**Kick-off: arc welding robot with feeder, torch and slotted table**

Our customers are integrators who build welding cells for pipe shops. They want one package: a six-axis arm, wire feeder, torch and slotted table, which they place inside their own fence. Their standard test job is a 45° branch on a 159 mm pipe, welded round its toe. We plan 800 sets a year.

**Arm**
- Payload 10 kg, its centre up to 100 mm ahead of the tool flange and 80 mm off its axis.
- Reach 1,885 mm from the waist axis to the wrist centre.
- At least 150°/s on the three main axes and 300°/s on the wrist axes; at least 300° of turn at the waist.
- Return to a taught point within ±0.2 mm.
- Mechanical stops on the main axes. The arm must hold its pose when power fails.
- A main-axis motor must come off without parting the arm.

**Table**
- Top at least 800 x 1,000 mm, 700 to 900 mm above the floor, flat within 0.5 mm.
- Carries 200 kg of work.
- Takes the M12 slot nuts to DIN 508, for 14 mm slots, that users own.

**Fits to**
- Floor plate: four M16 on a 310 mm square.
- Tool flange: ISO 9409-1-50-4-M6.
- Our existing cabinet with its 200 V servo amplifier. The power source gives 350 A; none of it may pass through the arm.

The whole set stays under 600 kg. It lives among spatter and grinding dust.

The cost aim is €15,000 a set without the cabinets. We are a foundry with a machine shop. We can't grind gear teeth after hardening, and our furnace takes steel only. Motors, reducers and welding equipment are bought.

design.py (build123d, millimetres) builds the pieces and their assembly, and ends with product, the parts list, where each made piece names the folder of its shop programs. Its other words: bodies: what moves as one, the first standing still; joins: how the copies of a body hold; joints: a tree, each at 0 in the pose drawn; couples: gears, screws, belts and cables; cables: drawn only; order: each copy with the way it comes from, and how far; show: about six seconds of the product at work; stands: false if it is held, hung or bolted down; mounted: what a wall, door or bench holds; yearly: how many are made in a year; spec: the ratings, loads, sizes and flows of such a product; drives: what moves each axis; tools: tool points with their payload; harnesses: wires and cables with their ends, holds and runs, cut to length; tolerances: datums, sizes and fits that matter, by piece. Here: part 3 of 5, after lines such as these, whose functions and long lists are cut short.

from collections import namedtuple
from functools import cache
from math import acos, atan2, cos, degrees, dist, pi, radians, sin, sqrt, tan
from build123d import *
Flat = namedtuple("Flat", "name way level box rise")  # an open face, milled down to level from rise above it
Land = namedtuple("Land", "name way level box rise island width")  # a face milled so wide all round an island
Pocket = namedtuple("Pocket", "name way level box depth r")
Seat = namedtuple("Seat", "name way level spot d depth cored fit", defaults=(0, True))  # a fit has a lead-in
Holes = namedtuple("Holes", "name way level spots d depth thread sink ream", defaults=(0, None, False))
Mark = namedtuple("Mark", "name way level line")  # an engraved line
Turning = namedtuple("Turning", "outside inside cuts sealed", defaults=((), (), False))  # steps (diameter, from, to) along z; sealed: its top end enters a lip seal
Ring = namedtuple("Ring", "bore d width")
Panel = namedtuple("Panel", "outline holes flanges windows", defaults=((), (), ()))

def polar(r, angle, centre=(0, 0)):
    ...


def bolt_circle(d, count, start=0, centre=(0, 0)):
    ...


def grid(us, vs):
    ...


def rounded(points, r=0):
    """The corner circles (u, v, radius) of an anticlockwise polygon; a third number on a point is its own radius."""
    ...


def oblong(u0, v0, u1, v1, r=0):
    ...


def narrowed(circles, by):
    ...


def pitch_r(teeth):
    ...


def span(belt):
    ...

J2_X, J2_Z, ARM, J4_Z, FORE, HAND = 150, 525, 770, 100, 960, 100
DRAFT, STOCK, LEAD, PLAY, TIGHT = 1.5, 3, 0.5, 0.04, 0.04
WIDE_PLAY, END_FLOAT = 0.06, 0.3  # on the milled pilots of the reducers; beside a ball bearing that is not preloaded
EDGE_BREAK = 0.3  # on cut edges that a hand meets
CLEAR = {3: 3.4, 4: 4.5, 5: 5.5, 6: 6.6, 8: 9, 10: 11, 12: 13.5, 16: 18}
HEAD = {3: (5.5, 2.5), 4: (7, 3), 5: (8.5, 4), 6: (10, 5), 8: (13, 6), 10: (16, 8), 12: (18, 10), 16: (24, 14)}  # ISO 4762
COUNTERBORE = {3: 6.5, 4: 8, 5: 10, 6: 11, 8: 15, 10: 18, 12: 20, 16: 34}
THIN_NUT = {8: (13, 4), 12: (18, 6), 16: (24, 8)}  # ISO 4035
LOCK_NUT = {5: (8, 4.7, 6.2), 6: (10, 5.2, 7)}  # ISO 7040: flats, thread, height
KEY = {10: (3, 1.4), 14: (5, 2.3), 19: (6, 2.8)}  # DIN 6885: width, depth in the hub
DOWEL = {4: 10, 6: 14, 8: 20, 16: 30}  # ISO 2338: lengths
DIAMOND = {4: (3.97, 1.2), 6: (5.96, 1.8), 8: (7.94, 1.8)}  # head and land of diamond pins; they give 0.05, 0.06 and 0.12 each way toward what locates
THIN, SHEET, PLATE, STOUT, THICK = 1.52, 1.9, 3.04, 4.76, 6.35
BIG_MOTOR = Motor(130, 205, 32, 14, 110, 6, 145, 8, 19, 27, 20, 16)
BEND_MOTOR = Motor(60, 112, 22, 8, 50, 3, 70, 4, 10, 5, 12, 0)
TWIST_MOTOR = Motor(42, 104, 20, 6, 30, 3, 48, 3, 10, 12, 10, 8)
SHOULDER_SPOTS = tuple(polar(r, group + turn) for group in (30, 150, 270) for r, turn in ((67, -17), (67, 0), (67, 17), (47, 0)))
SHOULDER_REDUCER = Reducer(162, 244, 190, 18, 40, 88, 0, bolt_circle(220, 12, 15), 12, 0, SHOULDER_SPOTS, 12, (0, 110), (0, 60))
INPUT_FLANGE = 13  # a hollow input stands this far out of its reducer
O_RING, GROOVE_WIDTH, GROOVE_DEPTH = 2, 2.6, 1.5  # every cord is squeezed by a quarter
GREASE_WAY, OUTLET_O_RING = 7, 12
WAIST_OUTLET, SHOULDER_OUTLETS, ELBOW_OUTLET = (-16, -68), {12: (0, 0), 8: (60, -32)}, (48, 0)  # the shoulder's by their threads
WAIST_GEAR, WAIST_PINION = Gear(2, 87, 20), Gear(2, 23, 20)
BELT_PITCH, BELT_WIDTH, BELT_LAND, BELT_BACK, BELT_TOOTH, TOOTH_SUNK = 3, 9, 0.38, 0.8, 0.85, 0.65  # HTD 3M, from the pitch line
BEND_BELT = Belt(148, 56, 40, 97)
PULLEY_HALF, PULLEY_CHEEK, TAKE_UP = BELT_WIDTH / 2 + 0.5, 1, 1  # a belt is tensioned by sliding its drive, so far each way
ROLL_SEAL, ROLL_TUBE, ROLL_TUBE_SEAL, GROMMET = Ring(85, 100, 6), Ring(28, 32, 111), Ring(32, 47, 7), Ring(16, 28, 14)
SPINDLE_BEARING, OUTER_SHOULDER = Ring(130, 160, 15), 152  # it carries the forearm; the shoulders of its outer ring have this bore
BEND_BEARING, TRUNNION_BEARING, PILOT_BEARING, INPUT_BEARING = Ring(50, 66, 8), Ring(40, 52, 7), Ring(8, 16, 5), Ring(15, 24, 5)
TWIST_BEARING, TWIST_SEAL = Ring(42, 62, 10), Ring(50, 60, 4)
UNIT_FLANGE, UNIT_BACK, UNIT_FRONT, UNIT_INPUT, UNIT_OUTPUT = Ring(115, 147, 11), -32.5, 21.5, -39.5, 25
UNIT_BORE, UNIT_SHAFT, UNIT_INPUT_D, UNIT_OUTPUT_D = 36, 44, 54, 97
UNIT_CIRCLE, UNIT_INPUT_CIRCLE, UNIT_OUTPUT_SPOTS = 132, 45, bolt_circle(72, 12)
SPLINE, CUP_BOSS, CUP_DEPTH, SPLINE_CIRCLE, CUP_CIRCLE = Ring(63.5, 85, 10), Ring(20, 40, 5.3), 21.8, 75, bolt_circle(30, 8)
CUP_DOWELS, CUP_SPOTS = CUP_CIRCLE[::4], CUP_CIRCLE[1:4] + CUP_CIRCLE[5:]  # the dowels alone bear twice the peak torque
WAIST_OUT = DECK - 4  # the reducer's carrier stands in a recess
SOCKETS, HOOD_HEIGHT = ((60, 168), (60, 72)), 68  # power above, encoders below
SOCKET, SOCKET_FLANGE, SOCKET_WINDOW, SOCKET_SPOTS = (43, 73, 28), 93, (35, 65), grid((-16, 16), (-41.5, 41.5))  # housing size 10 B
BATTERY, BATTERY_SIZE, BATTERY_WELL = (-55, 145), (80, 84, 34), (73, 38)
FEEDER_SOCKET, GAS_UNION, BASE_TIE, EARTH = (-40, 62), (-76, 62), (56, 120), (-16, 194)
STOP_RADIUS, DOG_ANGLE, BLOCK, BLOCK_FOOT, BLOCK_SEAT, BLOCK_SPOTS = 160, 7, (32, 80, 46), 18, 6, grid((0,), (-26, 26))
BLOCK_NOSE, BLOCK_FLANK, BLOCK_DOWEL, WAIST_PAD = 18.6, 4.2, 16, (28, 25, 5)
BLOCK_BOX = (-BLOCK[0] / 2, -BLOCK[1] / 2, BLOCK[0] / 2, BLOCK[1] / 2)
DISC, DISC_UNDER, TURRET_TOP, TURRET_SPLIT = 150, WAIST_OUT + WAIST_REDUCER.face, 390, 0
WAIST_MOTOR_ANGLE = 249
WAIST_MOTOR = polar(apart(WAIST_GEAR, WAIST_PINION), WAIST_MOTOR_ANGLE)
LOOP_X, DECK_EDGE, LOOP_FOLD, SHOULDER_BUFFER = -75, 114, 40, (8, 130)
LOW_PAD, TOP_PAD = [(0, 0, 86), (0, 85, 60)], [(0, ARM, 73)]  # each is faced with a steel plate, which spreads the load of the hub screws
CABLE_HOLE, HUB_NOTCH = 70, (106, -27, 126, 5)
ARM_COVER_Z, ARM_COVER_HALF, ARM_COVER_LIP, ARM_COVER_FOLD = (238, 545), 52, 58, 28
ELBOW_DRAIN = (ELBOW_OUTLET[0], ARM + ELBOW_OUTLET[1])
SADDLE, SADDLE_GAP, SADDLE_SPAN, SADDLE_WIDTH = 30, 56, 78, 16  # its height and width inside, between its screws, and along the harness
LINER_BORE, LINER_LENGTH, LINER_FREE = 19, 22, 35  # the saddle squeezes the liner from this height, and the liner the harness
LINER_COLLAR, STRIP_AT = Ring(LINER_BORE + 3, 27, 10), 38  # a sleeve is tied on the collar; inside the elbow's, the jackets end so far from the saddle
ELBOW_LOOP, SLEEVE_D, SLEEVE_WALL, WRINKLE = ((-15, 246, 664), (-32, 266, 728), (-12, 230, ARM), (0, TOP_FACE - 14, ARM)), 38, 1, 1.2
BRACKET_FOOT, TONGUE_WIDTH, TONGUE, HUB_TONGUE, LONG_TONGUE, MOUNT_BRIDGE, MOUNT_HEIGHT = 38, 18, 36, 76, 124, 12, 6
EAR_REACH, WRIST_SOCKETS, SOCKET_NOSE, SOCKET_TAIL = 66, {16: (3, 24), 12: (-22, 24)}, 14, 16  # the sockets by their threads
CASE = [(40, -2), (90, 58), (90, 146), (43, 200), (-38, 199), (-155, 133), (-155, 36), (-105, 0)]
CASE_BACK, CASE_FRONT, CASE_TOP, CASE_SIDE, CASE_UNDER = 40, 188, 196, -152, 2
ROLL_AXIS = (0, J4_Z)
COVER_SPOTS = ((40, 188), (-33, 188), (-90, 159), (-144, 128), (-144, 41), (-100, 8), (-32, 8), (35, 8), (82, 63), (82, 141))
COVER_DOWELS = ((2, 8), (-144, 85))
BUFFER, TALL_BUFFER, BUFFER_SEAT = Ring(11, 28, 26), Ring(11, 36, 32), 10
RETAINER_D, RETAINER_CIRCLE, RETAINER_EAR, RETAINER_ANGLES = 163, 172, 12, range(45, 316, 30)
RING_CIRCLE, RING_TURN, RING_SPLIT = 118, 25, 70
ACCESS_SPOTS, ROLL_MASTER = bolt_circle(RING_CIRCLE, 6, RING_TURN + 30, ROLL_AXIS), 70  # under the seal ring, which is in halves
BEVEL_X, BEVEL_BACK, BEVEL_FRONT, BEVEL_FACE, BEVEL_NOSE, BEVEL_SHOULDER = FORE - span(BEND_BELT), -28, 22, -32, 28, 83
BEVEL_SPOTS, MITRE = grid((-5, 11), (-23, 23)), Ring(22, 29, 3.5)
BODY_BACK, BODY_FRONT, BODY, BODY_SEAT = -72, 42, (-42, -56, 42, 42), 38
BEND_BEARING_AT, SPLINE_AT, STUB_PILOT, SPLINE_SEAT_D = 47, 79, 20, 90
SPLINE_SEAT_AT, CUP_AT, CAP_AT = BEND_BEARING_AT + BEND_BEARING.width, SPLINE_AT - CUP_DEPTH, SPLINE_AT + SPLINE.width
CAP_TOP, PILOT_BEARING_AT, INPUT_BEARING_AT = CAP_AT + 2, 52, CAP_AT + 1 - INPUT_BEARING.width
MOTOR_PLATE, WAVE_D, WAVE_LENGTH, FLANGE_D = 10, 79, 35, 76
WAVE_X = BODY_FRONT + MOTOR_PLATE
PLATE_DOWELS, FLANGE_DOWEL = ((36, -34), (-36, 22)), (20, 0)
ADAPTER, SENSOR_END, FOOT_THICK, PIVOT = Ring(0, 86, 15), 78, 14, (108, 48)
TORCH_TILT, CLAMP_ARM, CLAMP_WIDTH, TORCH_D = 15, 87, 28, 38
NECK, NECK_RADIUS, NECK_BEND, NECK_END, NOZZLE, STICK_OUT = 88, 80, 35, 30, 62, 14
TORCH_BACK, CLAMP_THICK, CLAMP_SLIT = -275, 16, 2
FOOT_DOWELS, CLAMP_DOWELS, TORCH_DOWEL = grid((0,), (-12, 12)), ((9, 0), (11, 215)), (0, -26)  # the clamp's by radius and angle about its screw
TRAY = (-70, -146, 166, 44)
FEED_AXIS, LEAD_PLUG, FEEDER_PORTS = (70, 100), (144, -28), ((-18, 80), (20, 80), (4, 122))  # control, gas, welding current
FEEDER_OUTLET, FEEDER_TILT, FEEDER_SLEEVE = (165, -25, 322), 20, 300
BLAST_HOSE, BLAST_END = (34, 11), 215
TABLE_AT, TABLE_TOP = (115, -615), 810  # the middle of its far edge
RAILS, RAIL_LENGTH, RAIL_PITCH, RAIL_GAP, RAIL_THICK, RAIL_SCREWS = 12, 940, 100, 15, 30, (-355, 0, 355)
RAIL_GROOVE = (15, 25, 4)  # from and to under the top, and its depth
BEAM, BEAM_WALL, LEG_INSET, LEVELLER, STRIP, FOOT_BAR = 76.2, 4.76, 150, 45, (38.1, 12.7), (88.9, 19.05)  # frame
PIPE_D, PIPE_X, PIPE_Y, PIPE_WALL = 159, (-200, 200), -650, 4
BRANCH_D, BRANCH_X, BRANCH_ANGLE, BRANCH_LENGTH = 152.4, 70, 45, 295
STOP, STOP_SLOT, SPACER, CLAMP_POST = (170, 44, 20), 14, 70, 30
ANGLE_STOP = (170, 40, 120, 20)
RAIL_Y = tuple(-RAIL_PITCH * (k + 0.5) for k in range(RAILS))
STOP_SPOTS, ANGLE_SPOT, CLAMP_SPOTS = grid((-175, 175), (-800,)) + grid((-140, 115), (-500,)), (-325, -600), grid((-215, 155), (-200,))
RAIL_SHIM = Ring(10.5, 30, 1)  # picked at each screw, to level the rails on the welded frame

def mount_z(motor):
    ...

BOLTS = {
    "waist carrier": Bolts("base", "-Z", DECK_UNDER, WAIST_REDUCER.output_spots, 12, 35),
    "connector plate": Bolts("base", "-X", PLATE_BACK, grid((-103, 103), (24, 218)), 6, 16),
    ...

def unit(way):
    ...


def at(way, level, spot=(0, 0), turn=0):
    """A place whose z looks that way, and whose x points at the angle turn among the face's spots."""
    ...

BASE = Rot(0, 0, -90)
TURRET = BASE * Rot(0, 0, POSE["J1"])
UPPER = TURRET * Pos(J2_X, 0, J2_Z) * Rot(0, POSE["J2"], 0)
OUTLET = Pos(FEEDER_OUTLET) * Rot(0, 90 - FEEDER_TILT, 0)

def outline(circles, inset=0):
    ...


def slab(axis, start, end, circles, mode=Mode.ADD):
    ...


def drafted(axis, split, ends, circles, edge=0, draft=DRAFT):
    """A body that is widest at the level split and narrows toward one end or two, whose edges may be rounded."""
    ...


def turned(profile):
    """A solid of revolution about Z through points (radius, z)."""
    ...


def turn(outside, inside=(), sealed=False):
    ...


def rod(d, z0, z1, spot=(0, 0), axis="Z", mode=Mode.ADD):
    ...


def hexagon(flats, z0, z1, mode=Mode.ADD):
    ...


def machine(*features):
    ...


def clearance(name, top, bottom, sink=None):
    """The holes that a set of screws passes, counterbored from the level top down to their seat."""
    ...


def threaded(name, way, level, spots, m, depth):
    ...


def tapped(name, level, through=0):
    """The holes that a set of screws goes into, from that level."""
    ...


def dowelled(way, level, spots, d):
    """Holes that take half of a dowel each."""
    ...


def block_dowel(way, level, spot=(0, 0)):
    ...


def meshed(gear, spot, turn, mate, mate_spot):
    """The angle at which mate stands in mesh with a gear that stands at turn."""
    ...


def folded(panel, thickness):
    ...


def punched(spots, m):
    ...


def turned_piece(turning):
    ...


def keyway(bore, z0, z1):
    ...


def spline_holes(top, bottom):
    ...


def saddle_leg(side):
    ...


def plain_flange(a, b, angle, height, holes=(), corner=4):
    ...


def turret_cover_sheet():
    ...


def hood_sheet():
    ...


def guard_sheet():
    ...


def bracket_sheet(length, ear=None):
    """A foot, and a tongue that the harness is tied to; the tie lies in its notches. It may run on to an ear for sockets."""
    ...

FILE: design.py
def retainer_sheet():
    """A ring with an ear for each screw; the gear case leaves no room for ears on its left."""
    rim, circle = RETAINER_D / 2, RETAINER_CIRCLE / 2
    ears = [[(0, 0, rim), (*polar(rim + 0.2, a - 3), 0), (*polar(circle, a), RETAINER_EAR / 2), (*polar(rim + 0.2, a + 3), 0)] for a in RETAINER_ANGLES]
    return Panel(sum(ears, []), (*punched([polar(circle, a) for a in RETAINER_ANGLES], 5), (0, 0, OUTER_SHOULDER)))


def cut_out(spot, wide, high):
    return oblong(spot[0] - wide / 2, spot[1] - high / 2, spot[0] + wide / 2, spot[1] + high / 2, 3)


LOOP_HALF, LOOP_LIP = 47, 22
LIP_HOLES = punched(grid((ARM_COVER_HALF - SADDLE_SPAN / 2, ARM_COVER_HALF + SADDLE_SPAN / 2), (ARM_COVER_LIP - 11,)), 5)
SHEETS = {
    "connector plate": (THICK, Panel(oblong(-114, 12, 114, 230, 6), punched(BOLTS["connector plate"].spots, 6) + ((*FEEDER_SOCKET, 21), (*GAS_UNION, 12.5)),
                                     windows=[*(cut_out(spot, *SOCKET_WINDOW) for spot in SOCKETS), cut_out(BATTERY, BATTERY_WELL[0] + 1, BATTERY_WELL[0] + 1)])),
    "turret cover": (PLATE, turret_cover_sheet()),
    "arm cover": (SHEET, Panel(oblong(-ARM_COVER_HALF, ARM_COVER_Z[0], ARM_COVER_HALF, ARM_COVER_Z[1]), punched(BOLTS["arm cover"].spots, 6), [
        plain_flange((side * ARM_COVER_HALF, z), (-side * ARM_COVER_HALF, z), ARM_COVER_FOLD, ARM_COVER_LIP, LIP_HOLES, 10) for side, z in zip((1, -1), ARM_COVER_Z)])),
    "saddle": (THIN, Panel(oblong(THIN - SADDLE_GAP / 2, -SADDLE_WIDTH / 2, SADDLE_GAP / 2 - THIN, SADDLE_WIDTH / 2), flanges=[saddle_leg(1), saddle_leg(-1)])),
    "cable bracket": (STOUT, bracket_sheet(TONGUE)),
    "hub bracket": (STOUT, bracket_sheet(HUB_TONGUE)),
    "long bracket": (STOUT, bracket_sheet(LONG_TONGUE)),
    "socket bracket": (STOUT, bracket_sheet(TONGUE, Panel(rounded([(0, 0), (TONGUE_WIDTH, 0), (TONGUE_WIDTH, 39, 3), (-35, 39, 3), (-35, 11, 3), (0, 11, 3)]),
                                                          tuple((*spot, m + 0.5) for m, spot in WRIST_SOCKETS.items())))),
    "loop bracket": (SHEET, Panel(oblong(LOOP_X - LOOP_HALF, 88, LOOP_X + LOOP_HALF, DECK_EDGE), punched(BOLTS["loop bracket"].spots, 5), [
        plain_flange((LOOP_X - LOOP_HALF, DECK_EDGE), (LOOP_X + LOOP_HALF, DECK_EDGE), -LOOP_FOLD, LOOP_LIP + 10, punched(bolt_circle(SADDLE_SPAN, 2, 0, (LOOP_HALF, LOOP_LIP)), 5))])),
    "hood": (PLATE, hood_sheet()),
    "guard": (PLATE, guard_sheet()),
    "seal ring": (SHEET, Panel([(0, 0, 67)], punched(bolt_circle(RING_CIRCLE, 6, RING_TURN - RING_SPLIT), 4) + ((0, 0, ROLL_SEAL.d - 8),), windows=[oblong(-0.1, -70, 70, 70)])),
    "gear cover": (THICK, Panel(rounded([(max(y, CASE_SIDE), min(z, CASE_TOP)) for y, z in CASE], 12),
                                (*punched(COVER_SPOTS, 5), *((*spot, COUNTERBORE[6]) for spot in ACCESS_SPOTS), (*ROLL_AXIS, ROLL_SEAL.d - 3)))),
    "bearing retainer": (STOUT, retainer_sheet()),
    "shoulder plate": (STOUT, Panel(narrowed(LOW_PAD[:1], 1), (*punched(SHOULDER_SPOTS, 12), *((*spot, COUNTERBORE[m]) for m, spot in SHOULDER_OUTLETS.items())))),
    "elbow plate": (STOUT, Panel(narrowed(TOP_PAD, 2), (*punched(BOLTS["elbow hub"].spots, 8), (*ELBOW_DRAIN, COUNTERBORE[8]), (0, ARM, CABLE_HOLE + 1)))),
    "feeder bracket": (PLATE, Panel(oblong(*TRAY), punched(BOLTS["feeder bracket"].spots, 8) + punched(BOLTS["feeder"].spots, 6), [
        plain_flange((TRAY[2], TRAY[3] - 2), (TRAY[2], TRAY[1] + 2), 90, 22), plain_flange((TRAY[0], TRAY[3]), (TRAY[2] - 2, TRAY[3]), 90, 22),
        plain_flange((TRAY[2] - 2, TRAY[1]), (TRAY[0], TRAY[1]), 90, 22)])),
}
SHEET_THREADS = {"connector plate": [threaded(name, "+Z", THICK, BOLTS[name].spots, BOLTS[name].m, THICK + 2)
                                     for name in ("sockets", "battery box", "feeder socket", "earth", "base bracket")]}
GEAR_COVER_CUTS = [
    Seat("spindle seal", "+Z", THICK, ROLL_AXIS, ROLL_SEAL.d, THICK + 0.5, ROLL_SEAL.d - 3),
    Holes("dowels and mastering hole", "+Z", THICK, (*COVER_DOWELS, polar(RING_CIRCLE / 2, ROLL_MASTER, ROLL_AXIS)), 6, THICK + 2, ream=True),
    *(threaded(name, "+Z", THICK, BOLTS[name].spots, BOLTS[name].m, THICK + 2) for name in ("seal ring", "cover blank")),
]


def sheet_piece(name):
    thickness, panel = SHEETS[name]
    with BuildPart() as part:
        add(folded(panel, thickness))
        if name in SHEET_THREADS:
            machine(*SHEET_THREADS[name])
    return part.part


def make_connector_plate():
    return sheet_piece("connector plate")


def make_turret_cover():
    return sheet_piece("turret cover")


def make_arm_cover():
    with BuildPart() as part:
        add(sheet_piece("arm cover"))
        sides = [edge for face in part.faces() if all(e.length > SHEET + 0.1 for e in face.edges()) for edge in face.outer_wire().edges()]
        chamfer([edge for edge in sides if sides.count(edge) == 1], EDGE_BREAK)
    return part.part


def make_saddle():
    return sheet_piece("saddle")


def make_cable_bracket():
    return sheet_piece("cable bracket")


def make_hub_bracket():
    return sheet_piece("hub bracket")


def make_long_bracket():
    return sheet_piece("long bracket")


def make_socket_bracket():
    return sheet_piece("socket bracket")


def make_loop_bracket():
    return sheet_piece("loop bracket")


def make_hood():
    return sheet_piece("hood")


def make_guard():
    return sheet_piece("guard")


def make_seal_ring():
    return sheet_piece("seal ring")


def make_gear_cover():
    with BuildPart() as part:
        add(sheet_piece("gear cover"))
        machine(*GEAR_COVER_CUTS)
    return part.part


def make_bearing_retainer():
    return sheet_piece("bearing retainer")


def make_shoulder_plate():
    return sheet_piece("shoulder plate")


def make_elbow_plate():
    return sheet_piece("elbow plate")


def make_feeder_bracket():
    return sheet_piece("feeder bracket")


# ---- Milled from plate: the axis, two levels along it, the outline and the cuts
Plate = namedtuple("Plate", "axis start end outline cuts")
CLAMP_HALF, FOOT_X = CLAMP_THICK / 2, SENSOR_END + FOOT_THICK
BLOCK_PLAN = rounded([(u * BLOCK[0] / 2, v * (BLOCK_NOSE + u * BLOCK[0] * tan(radians(BLOCK_FLANK))) / 2) for u, v in ((-1, -1), (1, -1), (1, 1), (-1, 1))], 1.5)
PIVOT_DOWELS = tuple(polar(r, angle - TORCH_TILT, PIVOT) for r, angle in CLAMP_DOWELS)

PLATES = {
    "motor plate": Plate("X", BODY_FRONT, WAVE_X, oblong(*BODY, 7), [
        Seat("strain wave pilot", "+X", WAVE_X, (0, 0), 56, 2.5), Seat("motor pilot", "+X", WAVE_X - 2.5, (0, 0), TWIST_MOTOR.pilot, 8),
        clearance("motor plate", WAVE_X, BODY_FRONT), clearance("wave unit", BODY_FRONT, WAVE_X), tapped("twist motor", BODY_FRONT, 7.5),
        Holes("dowels", "+X", WAVE_X, PLATE_DOWELS, 4, MOTOR_PLATE + 2, ream=True), Mark("zero of J6", "+X", WAVE_X, ((0, -WAVE_D / 2 - 1), (0, BODY[1] - 1)))]),
    "stop block": Plate("Z", 0, BLOCK[2], oblong(*BLOCK_BOX, 3), [
        Land("shoulders", "+Z", BLOCK_FOOT, BLOCK_BOX, BLOCK[2] - BLOCK_FOOT, BLOCK_PLAN, 34), clearance("waist stop", BLOCK_FOOT, 0), block_dowel("-Z", 0)]),
    "torch foot": Plate("Y", -22, 22, rounded([(SENSOR_END, -19, 1), (FOOT_X, -19, 3), (FOOT_X, 12, 9), (126, 44, 12), (108, 68, 12), (SENSOR_END, 30, 3)]), [
        Flat("step for the clamp", "-Y", CLAMP_HALF, (SENSOR_END - 2, 20, 130, 70), 31), tapped("torch pivot", CLAMP_HALF, 14), clearance("torch foot", FOOT_X, SENSOR_END),
        dowelled("-Y", CLAMP_HALF, PIVOT_DOWELS, 4), dowelled("-X", SENSOR_END, FOOT_DOWELS, 4)]),
    "torch clamp": Plate("X", -CLAMP_WIDTH / 2, CLAMP_WIDTH / 2, [
        (2 - CLAMP_HALF, -CLAMP_ARM - 12, 2), (CLAMP_HALF - 2, -CLAMP_ARM - 12, 2), (CLAMP_HALF + 9, -29, -9), (0, 0, 23.5), (CLAMP_HALF + 9, 29, -9),
        (CLAMP_HALF - 2, 30, 2), (2 - CLAMP_HALF, 30, 2), (-CLAMP_HALF - 9, 29, -9), (0, 0, 23.5), (-CLAMP_HALF - 9, -29, -9)], [
        Seat("torch", "+X", CLAMP_WIDTH / 2, (0, 0), TORCH_D, CLAMP_WIDTH + 0.5), Holes("pivot", "-Y", -CLAMP_HALF, ((0, -CLAMP_ARM),), CLEAR[8], CLAMP_THICK + 1),
        clearance("torch pinch", -CLAMP_HALF - 6, -CLAMP_SLIT / 2), tapped("torch pinch", CLAMP_SLIT / 2, CLAMP_HALF + 1),
        dowelled("+Y", CLAMP_HALF, tuple(polar(r, angle, (0, -CLAMP_ARM)) for r, angle in CLAMP_DOWELS), 4), dowelled("-X", -CLAMP_WIDTH / 2, (TORCH_DOWEL,), 4)]),
    "flat stop": Plate("Z", 0, STOP[2], rounded([(0, -STOP[1] / 2, 2), (STOP[0], -STOP[1] / 2, 20), (STOP[0], STOP[1] / 2, 20), (0, STOP[1] / 2, 2)]), [
        Pocket("slot", "+Z", STOP[2], (16, -STOP_SLOT / 2, STOP[0] - 16, STOP_SLOT / 2), STOP[2] + 0.5, 6.5)]),
    "angle stop": Plate("Y", -ANGLE_STOP[1] / 2, ANGLE_STOP[1] / 2, rounded([
        (-ANGLE_STOP[0], 0), (0, 0), (0, ANGLE_STOP[2]), (4 - ANGLE_STOP[3], ANGLE_STOP[2]), (-ANGLE_STOP[3], ANGLE_STOP[3], 9), (-ANGLE_STOP[0], ANGLE_STOP[3])], 1.5), [
        Pocket("slot", "-Z", 0, (14 - ANGLE_STOP[0], -STOP_SLOT / 2, -45, STOP_SLOT / 2), ANGLE_STOP[3] + 0.5, 6.5)]),
}


def plate_piece(plate):
    with BuildPart() as part:
        slab(plate.axis, plate.start, plate.end, plate.outline)
        machine(*plate.cuts)
    return part.part


def make_motor_plate():
    return plate_piece(PLATES["motor plate"])


def make_stop_block():
    return plate_piece(PLATES["stop block"])


def make_torch_foot():
    return plate_piece(PLATES["torch foot"])


def make_torch_clamp():
    with BuildPart() as part:
        add(plate_piece(PLATES["torch clamp"]))
        slab("Y", -CLAMP_SLIT / 2, CLAMP_SLIT / 2, oblong(-20, 0, 20, 40), Mode.SUBTRACT)
    return part.part


def make_flat_stop():
    return plate_piece(PLATES["flat stop"])


def make_angle_stop():
    return plate_piece(PLATES["angle stop"])


# ---- Table
RAIL_HALF, GRID_DEPTH = (RAIL_PITCH - RAIL_GAP) / 2, 0.4
LONG_LINES = (-RAIL_HALF, 0, RAIL_HALF)  # the 100 mm grid; the outermost lines break the edges
CROSS_LINES = (-RAIL_LENGTH / 2, *range(-4 * RAIL_PITCH, RAIL_LENGTH // 2, RAIL_PITCH), RAIL_LENGTH / 2)
RAIL_HOLES = clearance("rails", 0, -RAIL_THICK)._replace(spots=grid(RAIL_SCREWS, (0,)))
BEARER_LENGTH, CROSS_LENGTH = RAILS * RAIL_PITCH - RAIL_GAP, 2 * RAIL_SCREWS[-1] + BEAM + 30
FRAME_TOP = -RAIL_THICK - RAIL_SHIM.width - STRIP[1]
LEG_LENGTH = TABLE_TOP + FRAME_TOP - 2 * BEAM - FOOT_BAR[1] - LEVELLER
LEG_SPOTS = grid(RAIL_SCREWS[::2], (-LEG_INSET, LEG_INSET - RAILS * RAIL_PITCH))
STRIP_HOLES = threaded("rails", "+Y", STRIP[1] / 2, tuple((0, -y - RAIL_GAP / 2) for y in RAIL_Y), 10, STRIP[1] + 3)
FOOT_HOLE = threaded("levelling foot", "+Y", FOOT_BAR[1] / 2, ((0, FOOT_BAR[0] / 2),), 16, FOOT_BAR[1] + 4)
LEG_VENT = Holes("vent", "+Y", BEAM / 2, ((0, 60),), 5, BEAM_WALL + 1)


def make_rail():
    with BuildPart() as part:
        slab("Z", -RAIL_THICK, 0, oblong(-RAIL_LENGTH / 2, -RAIL_HALF, RAIL_LENGTH / 2, RAIL_HALF, 1))
        for y in (-RAIL_HALF, RAIL_HALF):
            slab("X", -RAIL_LENGTH / 2, RAIL_LENGTH / 2, oblong(y - RAIL_GROOVE[2], -RAIL_GROOVE[1], y + RAIL_GROOVE[2], -RAIL_GROOVE[0]), Mode.SUBTRACT)
        for axis, reach, middle in (*(("X", RAIL_LENGTH / 2, y) for y in LONG_LINES), *(("Y", RAIL_HALF, x) for x in CROSS_LINES)):
            slab(axis, -reach, reach, rounded([(middle, -GRID_DEPTH), (middle + 2 * GRID_DEPTH, GRID_DEPTH), (middle - 2 * GRID_DEPTH, GRID_DEPTH)]), Mode.SUBTRACT)
        machine(RAIL_HOLES)
    return part.part


def box_tube(length, *holes):
    with BuildPart() as part:
        with BuildSketch():
            RectangleRounded(BEAM, BEAM, 2 * BEAM_WALL)
            RectangleRounded(BEAM - 2 * BEAM_WALL, BEAM - 2 * BEAM_WALL, BEAM_WALL, mode=Mode.SUBTRACT)
        extrude(amount=length)
        chamfer(part.edges().filter_by(Plane.XY), EDGE_BREAK)
        if holes:
            machine(*holes)
    return part.part


def flat_bar(size, length, holes):
    with BuildPart() as part:
        with BuildSketch():
            Rectangle(*size)
        extrude(amount=length)
        machine(holes)
    return part.part


def make_bearer_strip():
    return flat_bar(STRIP, BEARER_LENGTH, STRIP_HOLES)


def make_foot_plate():
    return flat_bar(FOOT_BAR, FOOT_BAR[0], FOOT_HOLE)


def make_bearer():
    return box_tube(BEARER_LENGTH)


def make_cross_beam():
    return box_tube(CROSS_LENGTH)


def make_leg():
    return box_tube(LEG_LENGTH, LEG_VENT)


# ---- Bought: standard parts
@cache
def make_screw(m, length):
    head, key = HEAD[m]
    lead = min(0.12 * m, 0.6)
    with BuildPart() as part:
        add(turned([(0, -length), (m / 2 - lead, -length), (m / 2, lead - length), (m / 2, 0), (head / 2, 0), (head / 2, 0.9 * m), (head / 2 - 0.1 * m, m), (0, m)]))
        hexagon(key, 0.45 * m, m, Mode.SUBTRACT)
    return part.part


def make_nut(m):
    with BuildPart() as part:
        hexagon(THIN_NUT[m][0], 0, THIN_NUT[m][1])
        rod(m, 0, THIN_NUT[m][1], mode=Mode.SUBTRACT)
    return part.part


def make_lock_nut(m):
    flats, thread, height = LOCK_NUT[m]
    with BuildPart() as part:
        hexagon(flats, 0, thread)
        add(turned([(0, thread), (0.47 * flats, thread), (0.4 * flats, height), (0, height)]))
        rod(m, 0, height, mode=Mode.SUBTRACT)
    return part.part


def make_set_screw():
    with BuildPart() as part:
        turn([(4, -6, 0)])
        hexagon(2, -2.3, 0, Mode.SUBTRACT)
    return part.part


def make_dowel(d, play=0):
    r, lead, length = (d - play) / 2, d / 10, DOWEL[d]
    return turned([(0, 0), (r - lead, 0), (r, lead), (r, length - lead), (r - lead, length), (0, length)])


def make_diamond_pin(d):
    """A round shank, f6 for bonding, and a head that bears on two lands only, at +y and -y."""
    (head, land), middle, flank = DIAMOND[d], DOWEL[d] / 2, tan(radians(30))
    apex = (sqrt(head ** 2 - land ** 2) + land / flank) / 2
    with BuildPart() as part:
        add(make_dowel(d, PLAY / 2))
        with BuildPart(mode=Mode.INTERSECT):
            slab("Z", middle, DOWEL[d], rounded([(0, apex), (-apex * flank, 0), (0, -apex), (apex * flank, 0)]))
            rod(head, middle, DOWEL[d], mode=Mode.INTERSECT)
            rod(2 * d, 0, middle)
    return part.part


def make_ring(ring):
    return turned([(ring.bore / 2, 0), (ring.d / 2, 0), (ring.d / 2, ring.width), (ring.bore / 2, ring.width)])


def make_bush(ring):
    return turned_piece(Turning([(ring.d + 8, -2, 0), (ring.d, 0, ring.width - 2)], [(ring.bore, -2, ring.width - 2)]))


def make_grommet(ring):
    return turned_piece(Turning([(ring.d, 0, ring.width)], [(ring.bore, 0, ring.width)]))


def make_liner():
    """It is drawn as squeezed; its lips cover the edges of the saddle."""
    half = SADDLE_GAP / 2
    with BuildPart() as part:
        slab("Y", -SADDLE_WIDTH / 2, SADDLE_WIDTH / 2, rounded([(-half, -SADDLE), (half, -SADDLE), (half, 0, 2), (-half, 0, 2)]))
        for side in (-1, 1):
            slab("Y", side * SADDLE_WIDTH / 2, side * LINER_LENGTH / 2, oblong(-half - THIN, -SADDLE, half + THIN, THIN, 3))
        add(at("+Y", LINER_LENGTH / 2, (0, -SADDLE / 2)) * make_ring(LINER_COLLAR))
        rod(LINER_BORE, -LINER_LENGTH / 2, LINER_LENGTH / 2, (0, -SADDLE / 2), "Y", Mode.SUBTRACT)
    return part.part


def make_elbow_sleeve():
    """A wrinkled tube of cloth, from the top saddle into the mouth of the elbow's hub."""
    collar = UPPER.inverse() * SADDLES[2] * at("+Y", LINER_LENGTH / 2, (0, -SADDLE / 2))
    cuff = [Plane(collar), Plane(collar * up(LINER_COLLAR.width))]
    way = Edge.make_spline([cuff[1].origin, *map(Vector, ELBOW_LOOP)], tangents=[cuff[1].z_dir, unit("-Y")])
    hoops = [(plane, LINER_COLLAR.d / 2 + SLEEVE_WALL) for plane in cuff]
    for k in range(1, 29):
        side, ahead = hoops[-1][0].x_dir, way % (k / 28)
        hoops.append((Plane(way @ (k / 28), side - ahead * side.dot(ahead), ahead), SLEEVE_D / 2 - WRINKLE * (k % 3 == 0)))
    with BuildPart() as part:
        loft([plane * outline([(0, 0, r)]) for plane, r in hoops], ruled=True)
        loft([plane * outline([(0, 0, r - SLEEVE_WALL)]) for plane, r in hoops], ruled=True, mode=Mode.SUBTRACT)
    return part.part


def make_inner_ring(ring):
    return make_ring(ring._replace(d=ring.bore + 0.32 * (ring.d - ring.bore)))


def make_outer_ring(ring):
    """The outer ring with its cage and rolling elements."""
    r, depth, width = ring.d / 2, (ring.d - ring.bore) / 2, ring.width
    land, cage = r - 0.28 * depth, r - 0.68 * depth + 0.02
    return turned([(land, 0), (r - 0.3, 0), (r, 0.3), (r, width - 0.3), (r - 0.3, width), (land, width), (land, width - 0.8), (cage, width - 0.8), (cage, 0.8), (land, 0.8)])


def make_seal(ring):
    lip = [(0.93, 0), (1, 0.1), (1, 0.9), (0.93, 1), (0.74, 1), (0.74, 0.3), (0.3, 0.3), (0.36, 0.9), (0.23, 0.95), (0, 0.72), (0.15, 0.3), (0.18, 0)]
    return turned([(ring.bore / 2 + a * (ring.d - ring.bore) / 2, b * ring.width) for a, b in lip])


def make_o_ring(bore):
    with BuildPart() as part:
        Torus((bore + O_RING) / 2, O_RING / 2)
    return part.part


def make_nipple():
    with BuildPart() as part:
        add(turned([(0, -5.5), (3, -5.5), (3, 3), (2.3, 5), (2.3, 6), (3.25, 7.5), (2.3, 10.5), (0, 10.5)]))
        hexagon(7, 0, 3)
    return part.part


def make_plug(m, head):
    with BuildPart() as part:
        turn([(m, -m, 0), (m + 5, 0, head)])
        hexagon(6, head - 7, head, Mode.SUBTRACT)
    return part.part


def make_eye_bolt():
    with BuildPart() as part:
        add(turned([(0, -20.5), (6, -20.5), (6, 0), (15, 0), (15, 3), (9, 11), (0, 11)]))
        with Locations(at("+Y", 0, (0, 28))):
            Torus(21, 6)
    return part.part


def make_buffer(ring):
    return turned_piece(Turning([(ring.d, 0, ring.width)], [(ring.bore, 0, BUFFER_SEAT), (COUNTERBORE[10], BUFFER_SEAT, ring.width)]))


def make_pad(size):
    with BuildPart() as part:
        slab("Z", 0, size[2], cut_out((0, 0), *size[:2]))
    return part.part


# ---- Bought: servomotors, with the flange face on z = 0 and the shaft toward +z
def brake_z(motor):
    return motor.cap + 4 - motor.length


def rotor_z(motor):
    return brake_z(motor) + 0.2 * motor.length


def in_wrist(motor):
    return motor in (BEND_MOTOR, TWIST_MOTOR)


def power_socket(motor):
    if in_wrist(motor):
        return at("-Z", -motor.flange - 14, (motor.side / 2 + 6, 6))
    return at("+X", motor.side / 2 + 5, (0, motor.cap + 24 - motor.length))


def encoder_socket(motor):
    if in_wrist(motor):
        return at("-Z", -motor.flange - 14, (motor.side / 2 + 6, -6))
    return at("+X", min(motor.side / 2, 45) + 6, (0, motor.cap / 2 - motor.length))


def make_stator(motor):
    half, back = motor.side / 2, motor.cap - motor.length
    corner = (motor.circle - HEAD[motor.m][0] - 2) * cos(pi / 4) - half
    with BuildPart() as part:
        slab("Z", -motor.flange, 0, oblong(-half, -half, half, half, motor.side / 8 + 1))
        slab("Z", back, -motor.flange, rounded([tuple(Vector(half, side * corner).rotate(Axis.Z, 90 * k))[:2] for k in range(4) for side in (-1, 1)]))
        turn([(motor.pilot - PLAY, -1, motor.nose)])
        if in_wrist(motor):
            slab("Z", -motor.flange - 14, -motor.flange, oblong(half - 5, -12, half + 11, 12, 1))
            machine(Holes("tie mount", "+X", half, ((0, mount_z(motor)),), 4, 7))
        else:
            rod(0.1 * motor.side + 14, half - 1, power_socket(motor).position.X, (0, power_socket(motor).position.Z), "X")
        rod(0.76 * motor.side, brake_z(motor), rotor_z(motor) - 4, mode=Mode.SUBTRACT)
        rod(0.5 * motor.side + 1, rotor_z(motor), -motor.flange - 4, mode=Mode.SUBTRACT)
        rod(motor.shaft + 5.1, back, motor.nose, mode=Mode.SUBTRACT)
        machine(Holes("flange", "+Z", 0, bolt_circle(motor.circle, 4, 45), CLEAR[motor.m], motor.flange))
    return part.part


def shaft_end(d, shoulder, seat, nut):
    """A keyed seat, and beyond it the thread of the nut."""
    turn([(d, shoulder - 1, shoulder + seat - 0.5), *([(nut, shoulder + seat - 0.5, shoulder + seat + THIN_NUT[nut][1] + 1)] if nut else [])])
    slab("X", 0, d / 2 + KEY[d][1] - 0.3, oblong(-KEY[d][0] / 2, shoulder + 1, KEY[d][0] / 2, shoulder + seat - 1.5, KEY[d][0] / 2 - 0.1))


def make_rotor(motor):
    journal, magnets = motor.shaft + 5, (rotor_z(motor) + 0.1, -motor.flange - 4.1)
    with BuildPart() as part:
        turn([(journal, motor.cap / 2 - motor.length, magnets[0]), (0.5 * motor.side, *magnets), (journal, magnets[1], motor.shoulder)])
        shaft_end(motor.shaft, motor.shoulder, motor.seat, motor.nut)
    return part.part


def make_brake(motor):
    return turned_piece(Turning([(0.76 * motor.side, brake_z(motor), rotor_z(motor) - 4)], [(motor.shaft + 5.4, brake_z(motor), rotor_z(motor) - 4)]))


def make_encoder(motor):
    half = min(0.46 * motor.side, 42)
    with BuildPart() as part:
        add(drafted("Z", motor.cap - motor.length, (-motor.length,), oblong(-half, -half, half, half, 0.9 * half), 3, 4))
        if not in_wrist(motor):
            rod(motor.cap / 2 + 2, half - 4, encoder_socket(motor).position.X, (0, encoder_socket(motor).position.Z), "X")
        rod(motor.shaft + 6, motor.cap / 2 - motor.length - 1, motor.cap - motor.length, mode=Mode.SUBTRACT)
    return part.part


# ---- Bought: cycloidal reducers, with the output face on z = 0 and the input toward +z
def o_ring_z(reducer):
    return reducer.face + 4


def groove_d(reducer):
    return round(reducer.spigot - 2 * GROOVE_DEPTH)


def make_reducer_case(reducer):
    groove, inner = o_ring_z(reducer), reducer.output + 14
    with BuildPart() as part:
        turn([(reducer.case, reducer.start, reducer.face), (reducer.spigot - PLAY, reducer.face, reducer.length)],
             [(inner, reducer.start, reducer.start + 19), (reducer.output + 3, reducer.start + 19, reducer.length - 16), (inner, reducer.length - 16, reducer.length)])
        add(Pos(0, 0, groove - GROOVE_WIDTH / 2) * make_ring(Ring(groove_d(reducer), reducer.spigot + 1, GROOVE_WIDTH)), mode=Mode.SUBTRACT)
        machine(Holes("case", "-Z", reducer.start, reducer.case_spots, CLEAR[reducer.case_m], reducer.face - reducer.start,
                      sink=(HEAD[reducer.case_m][0] + 1, reducer.sunk) if reducer.sunk else None))
        rod(8, reducer.start, reducer.face, reducer.case_pin, mode=Mode.SUBTRACT)
    return part.part


def input_d(reducer):
    return reducer.bore + 19 if reducer.bore else 46


def grease_way(spot, face, middle, reach):
    """From a face to the gap between the discs, and out through it to the pins."""
    rod(GREASE_WAY, face, middle, spot, mode=Mode.SUBTRACT)
    slab("Z", middle - 2, middle + 2, [(*end, GREASE_WAY / 2 + 1) for end in (spot, polar(reach, degrees(atan2(spot[1], spot[0]))))], Mode.SUBTRACT)


def make_reducer_carrier(reducer, *outlets):
    """The carrier, with its crankshafts and both cycloid discs."""
    r, first, end = reducer.output / 2, reducer.start + 9, reducer.length
    middle = (first + end - 6) / 2
    with BuildPart() as part:
        add(turned([(reducer.bore / 2, 0), (r - LEAD, 0), (r - PLAY / 2, LEAD), (r - PLAY / 2, first), (r - 4, first), (r - 4, first + 11), (r + 1, first + 11), (r + 1, end - 17),
                    (r - 4, end - 17), (r - 4, end - 6), (r - 1, end - 6), (r - 1, end - 1), (input_d(reducer) / 2, end - 1), (input_d(reducer) / 2, end - 30), (reducer.bore / 2, end - 30)]))
        machine(Holes("output", "-Z", 0, reducer.output_spots, reducer.output_m, output_thread(reducer) + 1), dowelled("-Z", 0, (reducer.output_pin,), 8))
        add(Pos(0, 0, middle - 2) * make_ring(Ring(reducer.output - 12, reducer.output + 4, 4)), mode=Mode.SUBTRACT)
        grease_way(tuple(-c for c in outlets[-1]), end, middle, r)
        for spot in outlets:
            grease_way(spot, 0, middle, r)
    return part.part


def output_thread(reducer):
    return reducer.output_m + 10


def main_bearing(reducer):
    return Ring(reducer.output - 8, reducer.output + 14, 10)


def output_seal(reducer):
    return Ring(reducer.output, reducer.output + 14, 8)


def make_hollow_input(reducer, seal):
    face = reducer.length + INPUT_FLANGE
    return turned_piece(Turning([(input_d(reducer) - 0.1, reducer.length - 29.9, face - 11), (seal.bore + 54, face - 11, face), (seal.bore + 6 - PLAY, face, face + 3)],
                                [(seal.bore + 2, reducer.length - 29.9, face + 3)], [Holes("gear", "+Z", face, bolt_circle(seal.bore + 42, 6), 5, 11)]))


def keyed_hub(steps, motor):
    with BuildPart() as part:
        turn(steps, [(motor.shaft, 0, motor.seat)])
        keyway(motor.shaft, 0, motor.seat)
    return part.part


def make_sun_gear():
    return keyed_hub([(input_d(SHOULDER_REDUCER) - 1, 0, BIG_MOTOR.seat)], BIG_MOTOR)


# ---- Bought: the wrist's gearing
# The teeth of the bevel gears and of the strain wave gears, and the bearings inside gearbox and hollow unit, are not drawn
def make_bevel_case():
    with BuildPart() as part:
        slab("Y", BEVEL_FACE, 30, oblong(BEVEL_BACK, -30, BEVEL_FRONT, 30, 1))
        rod(BEVEL_NOSE, 1 - BEVEL_SHOULDER, BEVEL_FACE, axis="Y")
        rod(MITRE.d + 2, -20.5, MITRE.d / 2 + 1, axis="Y", mode=Mode.SUBTRACT)
        rod(15.1, -BEVEL_SHOULDER, 0, axis="Y", mode=Mode.SUBTRACT)
        rod(MITRE.d + 1, BEVEL_BACK, 0, axis="X", mode=Mode.SUBTRACT)
        rod(BEND_MOTOR.pilot, BEVEL_BACK, BEVEL_BACK + BEND_MOTOR.nose + 0.5, axis="X", mode=Mode.SUBTRACT)
        rod(8, 0, 30, (BEVEL_BACK + BEND_MOTOR.shoulder + BEND_MOTOR.seat / 2, 0), mode=Mode.SUBTRACT)  # for the key of the set screw
        machine(Holes("motor", "-X", BEVEL_BACK, BOLTS["bend motor"].spots, 4, 9), Holes("mount", "-Y", BEVEL_FACE, BEVEL_SPOTS, 5, 12))
    return part.part


def mitre_cone(bore):
    """The pitch cone of a bevel gear, with its apex on the origin."""
    toe, heel = MITRE.bore / 2, MITRE.d / 2
    return turned([(bore / 2, toe), (toe - 0.1, toe), (heel - 0.1, heel), (bore / 2, heel)])


def make_bevel_wheel():
    with BuildPart() as part:
        add(mitre_cone(0))
        turn([(MITRE.bore, MITRE.d / 2, 20.4), (15, 20.4, BEVEL_SHOULDER)])
        shaft_end(BEND_MOTOR.shaft, BEVEL_SHOULDER, BEND_BELT.level + PULLEY_HALF - BEVEL_SHOULDER, 0)
    return part.part


def set_hole(z, r):
    return Holes("set screw", "+Y", r, ((0, z),), 4, r - 3)


def make_bevel_pinion():
    with BuildPart() as part:
        add(keyed_hub([(MITRE.bore, 0, BEND_MOTOR.seat)], BEND_MOTOR))
        add(at("-Z", -BEVEL_BACK - BEND_MOTOR.shoulder) * mitre_cone(MITRE.bore - 4))
        machine(SET_HOLES["bevel pinion"])
    return part.part


def make_unit_case():
    with BuildPart() as part:
        turn([(UNIT_FLANGE.bore, UNIT_BACK, 0), (UNIT_FLANGE.d, 0, UNIT_FLANGE.width), (UNIT_FLANGE.bore, UNIT_FLANGE.width, UNIT_FRONT)],
             [(UNIT_SHAFT + 0.1, UNIT_BACK, 2), (UNIT_OUTPUT_D + 0.1, 2, UNIT_FRONT)])
        machine(Holes("flange", "-Z", 0, bolt_circle(UNIT_CIRCLE, 12, 15), CLEAR[6], UNIT_FLANGE.width))
    return part.part


def make_unit_output():
    return turned_piece(Turning([(UNIT_OUTPUT_D - PLAY, 2.1, UNIT_OUTPUT)], [(UNIT_SHAFT + 1, 2.1, UNIT_OUTPUT)], [Holes("output", "+Z", UNIT_OUTPUT, UNIT_OUTPUT_SPOTS, 5, 8)]))


def make_unit_input():
    return turned_piece(Turning([(UNIT_INPUT_D - PLAY, UNIT_INPUT, UNIT_BACK - 0.1), (UNIT_SHAFT, UNIT_BACK - 0.1, UNIT_OUTPUT + 1)], [(UNIT_BORE, UNIT_INPUT, UNIT_OUTPUT + 1)],
                                [Holes("gear", "-Z", UNIT_INPUT, BOLTS["roll gear"].spots, 4, 7)]))


def make_bend_spline():
    return turned_piece(Turning([(SPLINE.d - PLAY / 2, SPLINE_AT, CAP_AT)], [(SPLINE.bore, SPLINE_AT, CAP_AT)], [spline_holes(CAP_AT, SPLINE_AT)]))


def make_bend_flexspline():
    r, boss, rim = SPLINE.bore / 2 - 0.2, CUP_BOSS.d / 2, CAP_AT - CUP_AT - 0.6
    with BuildPart() as part:
        add(turned([(CUP_BOSS.bore / 2, 0), (boss, 0), (boss, 0.6), (r - 3, 0.6), (r, 3.6), (r, rim), (r - 1, rim), (r - 1, 4), (r - 3.4, 1.4), (boss, 1.4),
                    (boss, CUP_BOSS.width), (CUP_BOSS.bore / 2, CUP_BOSS.width)]))
        machine(Holes("boss", "-Z", 0, CUP_SPOTS, CLEAR[5], CUP_BOSS.width), dowelled("-Z", 0, CUP_DOWELS, 6))
    return part.part


def make_bend_generator():
    """It is in one with its shaft, and dished for the boss of the cap."""
    cam, seat = SPLINE.bore - 2.6, INPUT_BEARING_AT + INPUT_BEARING.width
    shoulder = PILOT_BEARING_AT + PILOT_BEARING.width + END_FLOAT
    with BuildPart() as part:
        turn([(PILOT_BEARING.bore, PILOT_BEARING_AT, shoulder), (10, shoulder, SPLINE_AT), (cam, SPLINE_AT, INPUT_BEARING_AT - 1),
              (INPUT_BEARING.bore + 3, INPUT_BEARING_AT - 1, INPUT_BEARING_AT), (INPUT_BEARING.bore, INPUT_BEARING_AT, seat)])
        add(Pos(0, 0, SPLINE_AT + 1) * make_ring(Ring(INPUT_BEARING.d + 10, cam, SPLINE.width - 2)))
        shaft_end(BEND_MOTOR.shaft, seat, BEND_BELT.level + PULLEY_HALF - seat, 0)
    return part.part


def toothed(belt, teeth):
    return 2 * (pitch_r(teeth) - BELT_LAND), belt.level - PULLEY_HALF, belt.level + PULLEY_HALF


def cheek(belt, teeth, side):
    return 2 * pitch_r(teeth) + 4, *sorted(belt.level + side * z for z in (PULLEY_HALF, PULLEY_HALF + PULLEY_CHEEK))


def make_pulley(belt, teeth, outside, inside, cuts=()):
    with BuildPart() as part:
        add(turned_piece(Turning(outside, inside, cuts)))
        if len(inside) == 1:
            keyway(*inside[0])
        with BuildSketch(Plane.XY.offset(belt.level)):
            with PolarLocations(pitch_r(teeth) - TOOTH_SUNK, teeth):
                Circle(BELT_TOOTH + 0.15)
        extrude(amount=PULLEY_HALF, both=True, mode=Mode.SUBTRACT)
    return part.part


SET_HOLES = {"bevel pinion": set_hole(BEND_MOTOR.seat / 2, 11), "bevel pulley": set_hole(BEVEL_SHOULDER + 4, 11), "bend pulley": set_hole(BEND_BELT.level, 27)}


def make_bevel_pulley():
    inner, outer = (cheek(BEND_BELT, BEND_BELT.small, side) for side in (-1, 1))
    return make_pulley(BEND_BELT, BEND_BELT.small, [(22, BEVEL_SHOULDER, inner[1]), inner, toothed(BEND_BELT, BEND_BELT.small), outer],
                       [(BEND_MOTOR.shaft, BEVEL_SHOULDER, outer[2])], [SET_HOLES["bevel pulley"]])


def make_bend_pulley():
    start, rim = INPUT_BEARING_AT + INPUT_BEARING.width, toothed(BEND_BELT, BEND_BELT.large)
    return make_pulley(BEND_BELT, BEND_BELT.large, [(INPUT_BEARING.bore + 3, start, rim[1]), rim], [(BEND_MOTOR.shaft, start, rim[2])], [SET_HOLES["bend pulley"]])


def make_belt(belt):
    """The large pulley stands on the origin, the small one on +x."""
    wheels = [(0, 0, pitch_r(belt.large)), (span(belt), 0, pitch_r(belt.small))]
    line, roots = (outline(wheels, inset).outer_wire() for inset in (0, TOOTH_SUNK))
    first = line.param_at_point((-pitch_r(belt.large), 0))
    with BuildPart() as part:
        slab("Z", belt.level - BELT_WIDTH / 2, belt.level + BELT_WIDTH / 2, narrowed(wheels, -BELT_BACK))
        slab("Z", belt.level - BELT_WIDTH / 2, belt.level + BELT_WIDTH / 2, narrowed(wheels, BELT_LAND), Mode.SUBTRACT)
        with BuildSketch(Plane.XY.offset(belt.level)):
            with Locations([roots.closest_points(line @ ((first + k / belt.teeth) % 1))[0] for k in range(belt.teeth)]):
                Circle(BELT_TOOTH)
        extrude(amount=BELT_WIDTH / 2, both=True)
    return part.part


def make_circular_spline():
    return turned_piece(Turning([(56 - PLAY, -2, 0), (WAVE_D, 0, 32)], [(46, -2, 12), (52, 12, 18), (TWIST_BEARING.d, 18, 28), (TWIST_SEAL.d, 28, 32)],
                                [Holes("mount", "-Z", 0, BOLTS["wave unit"].spots, 4, 10)]))


def make_flexspline():
    with BuildPart() as part:
        turn([(45.6, 2, 18), (TWIST_BEARING.bore, 18, 28), (TWIST_SEAL.bore, 28, WAVE_LENGTH), (12 - PLAY, WAVE_LENGTH, WAVE_LENGTH + 3)])
        rod(44, 2, 16, mode=Mode.SUBTRACT)
        rod(17, 16, 19, mode=Mode.SUBTRACT)  # room for the nut of the wave generator
        machine(Holes("flange", "+Z", WAVE_LENGTH, BOLTS["flange"].spots, 4, 11), dowelled("+Z", WAVE_LENGTH, (FLANGE_DOWEL,), 4))
    return part.part


def make_wave_generator():
    return keyed_hub([(43.8, 0, 7), (18, 7, TWIST_MOTOR.seat)], TWIST_MOTOR)


# ---- Bought: connections at base and elbow, with the plate's face on z = 0
def make_socket():
    with BuildPart() as part:
        slab("Z", 0, 4, cut_out((0, 0), SOCKET[0], SOCKET_FLANGE))
        slab("Z", 4, SOCKET[2], oblong(-SOCKET[0] / 2, -SOCKET[1] / 2, SOCKET[0] / 2, SOCKET[1] / 2, 4))
        slab("Z", -12, 0, cut_out((0, 0), SOCKET_WINDOW[0] - 1, SOCKET_WINDOW[1] - 1))
        for side, tail in grid((-1, 1), (-1, 1)):  # the cheeks of two locking levers
            lever = [(tail * 12, 14, 6), (tail * 33, 27, 4), (tail * 31, 42, 4), (tail * 17, 36, 6)][::tail]
            slab("X", side * SOCKET[0] / 2, side * (SOCKET[0] / 2 + 3), lever)
        machine(Holes("screws", "+Z", 4, SOCKET_SPOTS, CLEAR[4], 5))
    return part.part


def make_hood_plug():
    with BuildPart() as part:
        add(drafted("Z", 0, (HOOD_HEIGHT,), oblong(-SOCKET[0] / 2, -SOCKET[1] / 2, SOCKET[0] / 2, SOCKET[1] / 2, 9), 5))
        rod(25, HOOD_HEIGHT - 10, HOOD_HEIGHT, mode=Mode.SUBTRACT)
    return part.part


def make_cable_gland():
    with BuildPart() as part:
        turn([(25, -9, 0), (27, 0, 30)])
        hexagon(30, 0, 6)
        hexagon(30, 14, 25)
        rod(17, -9, 30, mode=Mode.SUBTRACT)
    return part.part


def make_feeder_socket():
    with BuildPart() as part:
        turn([(20, -12, 3), (23, 3, 24)])
        slab("Z", 0, 3, oblong(-15, -15, 15, 15, 3))
        machine(Holes("screws", "+Z", 3, bolt_circle(31, 4, 45), CLEAR[3], 4))
    return part.part


def make_wrist_socket(m):
    with BuildPart() as part:
        turn([(m, -SOCKET_TAIL, 0), (m + 1, 0, SOCKET_NOSE)])
        hexagon(m + 5, 0, 3)
    return part.part


def make_gas_union():
    with BuildPart() as part:
        turn([(12, -22, 0), (8, 0, 14), (9.5, 14, 18), (8, 18, 22), (9.5, 22, 26)])
        hexagon(17, 0, 6)
        rod(4, -22, 26, mode=Mode.SUBTRACT)
    return part.part


def make_tie_mount():
    with BuildPart() as part:
        slab("Z", 0, 2, oblong(-5, -5, MOUNT_BRIDGE, 5, 2))
        slab("Z", 0, MOUNT_HEIGHT, oblong(MOUNT_BRIDGE - 5, -5, MOUNT_BRIDGE + 5, 5))
        slab("Z", 1.5, MOUNT_HEIGHT - 2, oblong(MOUNT_BRIDGE - 3, -5, MOUNT_BRIDGE + 3, 5), Mode.SUBTRACT)
        rod(CLEAR[4], 0, 2, mode=Mode.SUBTRACT)
    return part.part


def make_battery_box():
    wide, high, deep = BATTERY_SIZE
    with BuildPart() as part:
        add(drafted("Z", 0, (deep,), oblong(-wide / 2, -high / 2, wide / 2, high / 2, 6), 3))
        slab("Z", 0, 4, oblong(-9, -54, 9, 54, 4))
        slab("Z", -BATTERY_WELL[1], 0, cut_out((0, 0), BATTERY_WELL[0], BATTERY_WELL[0]))
        machine(Holes("screws", "+Z", 4, grid((0,), (-48, 48)), CLEAR[4], 5))
    return part.part


# ---- Bought: welding equipment
def make_sensor_body():
    with BuildPart() as part:
        slab("Z", ADAPTER.width + 4, 58, rounded(bolt_circle(84, 8, 22.5), 4))
        machine(Holes("room for the heads", "+Z", 58, BOLTS["sensor"].spots, 10, 50))
        turn([(ADAPTER.d, ADAPTER.width, ADAPTER.width + 4)])
        machine(Holes("screws", "+Z", ADAPTER.width + 4, BOLTS["sensor"].spots, CLEAR[4], 5))
    return part.part


def make_sensor_cap():
    with BuildPart() as part:
        add(turned([(0, 58), (37, 58), (37, 65), (31, 71), (19, 72), (19, SENSOR_END), (0, SENSOR_END)]))
        machine(Holes("torch foot", "+Z", SENSOR_END, BOLTS["torch foot"].spots, 5, 11), Holes("room for the key", "+Z", SENSOR_END, BOLTS["sensor"].spots, 10, 21),
                dowelled("+Z", SENSOR_END, FOOT_DOWELS, 4))
    return part.part


def make_sensor_switch():
    return drafted("Y", 42 * cos(pi / 8), (52,), oblong(-12, 22, 12, 56, 5), 2)


def make_torch_body():
    collar = -CLAMP_WIDTH / 2
    with BuildPart() as part:
        turn([(TORCH_D + 4, -36, collar), (TORCH_D, collar, 22), (35, 22, 46), (30, 46, 60)])
        slab("Z", collar - 8, collar, [(0, 0, 12), (*TORCH_DOWEL, 5)])  # this lug sets the way that the neck points
        machine(dowelled("+Z", collar, (TORCH_DOWEL,), 4))
    return part.part


def make_torch_handle():
    with BuildPart() as part:
        turn([(47, -146, -120), (50, -120, -60), (44, -60, -54), (54, -54, -36)])
        add(drafted("X", -20, (-33,), oblong(-9, -116, 9, -92, 6), 3))  # wire inching button
        for spot in grid((-17, 17), (-112, -68)):  # sunk heads of the screws that close its shells
            rod(7, -25, -13, spot, "Y", Mode.SUBTRACT)
            rod(5.5, -15.5, -13, spot, "Y")
    return part.part


def make_torch_spring():
    coils = [(22.5 - k % 2 * 0.8, TORCH_BACK + 3 * k) for k in range(44)]
    return turned([*coils, (18.5, coils[-1][1]), (18.5, TORCH_BACK)])


def make_torch_neck():
    with BuildPart() as part:
        with BuildLine(Plane.XZ):
            Line((60, 0), (NECK, 0))
            JernArc((NECK, 0), (1, 0), NECK_RADIUS, -NECK_BEND)
            PolarLine(polar(NECK_RADIUS, 90 - NECK_BEND, (NECK, -NECK_RADIUS)), NECK_END, -NECK_BEND)
        with BuildSketch(Plane.YZ.offset(60)):
            Circle(9)
            Circle(3, mode=Mode.SUBTRACT)
        sweep()
    return part.part


def make_diffuser():
    return turned_piece(Turning([(14, 0, 12), (11, 12, 34)], [(5, 0, 34)]))


def make_nozzle_insulator():
    return turned_piece(Turning([(22, 0, 2), (18, 2, 20)], [(14, 0, 20)]))


def make_contact_tip():
    # The end of the welding wire is drawn with it
    return turned([(0, 34), (4, 34), (4, 54), (2.5, NOZZLE - 1), (0.6, NOZZLE - 1), (0.6, NOZZLE + STICK_OUT), (0, NOZZLE + STICK_OUT)])


def make_nozzle():
    return turned([(9, 2), (11, 2), (11, 42), (8.5, NOZZLE), (7, NOZZLE), (9, 42)])


def make_feeder_foot():
    with BuildPart() as part:
        slab("Z", 0, 6, oblong(-42, -124, 32, 34, 6))
        slab("Y", -58, -48, rounded([(-30, 6), (30, 6), (130, 50), (130, 150), (10, 150)], 3))
        machine(Holes("screws", "+Z", 6, BOLTS["feeder"].spots, CLEAR[6], 7), clearance("feeder motor", -82, -48))
    return part.part

def make_feeder_motor():
    with BuildPart() as part:
        add(at("-Y", -58, FEED_AXIS) * turned_piece(Turning([(108, 0, 24), (84, 24, 100), (62, 100, 118)])))
        machine(clearance("feeder motor", -82, -58))
    return part.part


def make_feeder_drive():
    """The housing of the four feed rolls, with its door, tension knobs and hose socket."""
    with BuildPart() as part:
        add(drafted("Y", -48, (52,), rounded([(-6, 32), (110, 40), (176, 88), (140, 205), (-20, 160)], 18), 8, 3))
        add(drafted("Y", 50, (60,), rounded([(20, 84), (140, 112), (122, 178), (6, 146)], 10), 3))
        for x, z in ((40, 56), (92, 64)):
            slab("Y", 46, 54, oblong(x - 6, z - 12, x + 6, z + 12, 5), Mode.SUBTRACT)
        for x, z in ((25, 165), (95, 185)):
            rod(26, z, z + 38, (x, 5))
        add(Pos(0, 0, -CASE_TOP - PLATE) * OUTLET * turned_piece(Turning([(12, -210, -30), (46, -30, 10), (42, 10, 22)])))  # wire inlet and hose socket
        add(Pos(*LEAD_PLUG) * turned_piece(Turning([(23, 48, 56), (28, 56, 90)])))
        for spot, d in zip(FEEDER_PORTS, (26, 13, 30)):
            rod(d, -24, 0, spot, "X")
        rod(13, -46, -24, FEEDER_PORTS[2], "X")  # pin for a welding cable coupling, EN 60974-12
        machine(Holes("motor", "-Y", -48, BOLTS["feeder motor"].spots, 5, 13))
    return part.part


def make_lead_plug():
    with BuildPart() as part:
        turn([(24, 16, 40), (30, 40, 56)])
        rod(14, -20, 0, (0, 27), "Y")
        rod(23, 47, 56, mode=Mode.SUBTRACT)
    return part.part


def make_hose_sleeve():
    ribs = [(22.5 - k % 2 * 2, 170 + 8 * k) for k in range(11)]
    with BuildPart() as part:
        add(turned([(0, 23), (21, 23), (21, 10), (27, 10), (27, 48), (24, 50), (24, 75), (27, 78), (25, 165), *ribs, (22, FEEDER_SLEEVE), (0, FEEDER_SLEEVE)]))
        slab("Z", BLAST_END - 70, BLAST_END - 50, [(0, 0, 10), (*BLAST_HOSE, 7)])  # the tail of the hose that blows the nozzle clean
        rod(12, BLAST_END - 50, BLAST_END, BLAST_HOSE)
        rod(8, BLAST_END - 9, BLAST_END, BLAST_HOSE, mode=Mode.SUBTRACT)
    return part.part


def make_blast_nipple():
    with BuildPart() as part:
        turn([(8, -8, 0), (12, 0, 22), (9, 22, 27), (12, 27, 36)])
        hexagon(14, 0, 8)
        rod(5, 26, 36, mode=Mode.SUBTRACT)
    return part.part


# ---- Bought: table fittings, and the work
def make_slot_nut():
    with BuildPart() as part:
        slab("X", -22.5, 22.5, rounded([(-11, -23, 1.5), (11, -23, 1.5), (11, -15), (7, -15), (7, -7), (-7, -7), (-7, -15), (-11, -15)]))
        rod(12, -23, -7, mode=Mode.SUBTRACT)
    return part.part


def make_levelling_foot():
    with BuildPart() as part:
        add(turned([(0, 0), (40, 0), (40, 6), (14, 18), (8, 18), (8, 100), (0, 100)]))
        hexagon(24, 18, 28)
        machine(Holes("anchors", "+Z", 18, bolt_circle(58, 2), CLEAR[8], 19, sink=(17, 12)))
    return part.part


def make_grip_clamp():
    """Its post stands on z = 0; the jaw reaches toward -y and presses on the pipe's back."""
    pipe = (PIPE_Y - CLAMP_SPOTS[0][1], PIPE_D / 2)
    pad = polar(PIPE_D / 2 + 14, 65, pipe)
    with BuildPart() as part:
        slab("Z", 0, 20, [(0, 0, 15), (CLAMP_POST, -43, 17)])
        jaw = [(-55, 20), (-31, 20), (-31, 110, 10), (40, 150, 4), (34, 166, 4), (-60, 132, 30), (-170, 186, 80), (pad[0] - 8, 186, 12), (pad[0] - 8, pad[1], 2),
               (pad[0] + 8, pad[1], 2), (pad[0] + 12, 171, 2), (-174, 168, 62), (-55, 100, 20)]
        slab("X", CLAMP_POST - 5, CLAMP_POST + 5, rounded(jaw))
        slab("X", CLAMP_POST - 8, CLAMP_POST + 8, [(-46, 70, 8), (45, 116, 7)])
        add(Pos(CLAMP_POST, *pipe) * Rot(-25, 0, 0) * turned([(0, PIPE_D / 2), (13, PIPE_D / 2), (13, PIPE_D / 2 + 5), (6, PIPE_D / 2 + 18), (0, PIPE_D / 2 + 18)]))
        rod(CLEAR[12], 0, 20, mode=Mode.SUBTRACT)
    return part.part


def make_main_pipe():
    with BuildPart() as part:
        rod(PIPE_D, *PIPE_X, axis="X")
        rod(PIPE_D - 2 * PIPE_WALL, *PIPE_X, axis="X", mode=Mode.SUBTRACT)
    return part.part


def make_branch_pipe():
    with BuildPart() as part:
        add(Pos(BRANCH_X, 0, 0) * Rot(0, BRANCH_ANGLE - 90, 0) * make_ring(Ring(BRANCH_D - 2 * PIPE_WALL, BRANCH_D, BRANCH_LENGTH)))
        rod(PIPE_D, *PIPE_X, axis="X", mode=Mode.SUBTRACT)
    return part.part


# ---- Places
def along(frame, way):
    return tuple(round(c, 6) for c in (frame * Pos(unit(way))).position - frame.position)


def where(frame, *spot):
    return [round(c, 3) for c in (frame * Pos(*spot)).position]


def up(z):
    return Pos(0, 0, z)


def spin(angle):
    return Rot(0, 0, angle)


J1_CARRIER, J1_CASE = BASE * up(WAIST_OUT), TURRET * up(WAIST_OUT)
J1_INPUT = J1_CASE * spin(WAIST_MOTOR_ANGLE)
J1_MOTOR = TURRET * at("-Z", TURRET_TOP, WAIST_MOTOR, 180)
J1_ROTOR = TURRET * at("-Z", TURRET_TOP, WAIST_MOTOR, meshed(WAIST_GEAR, (0, 0), WAIST_MOTOR_ANGLE, WAIST_PINION, WAIST_MOTOR))
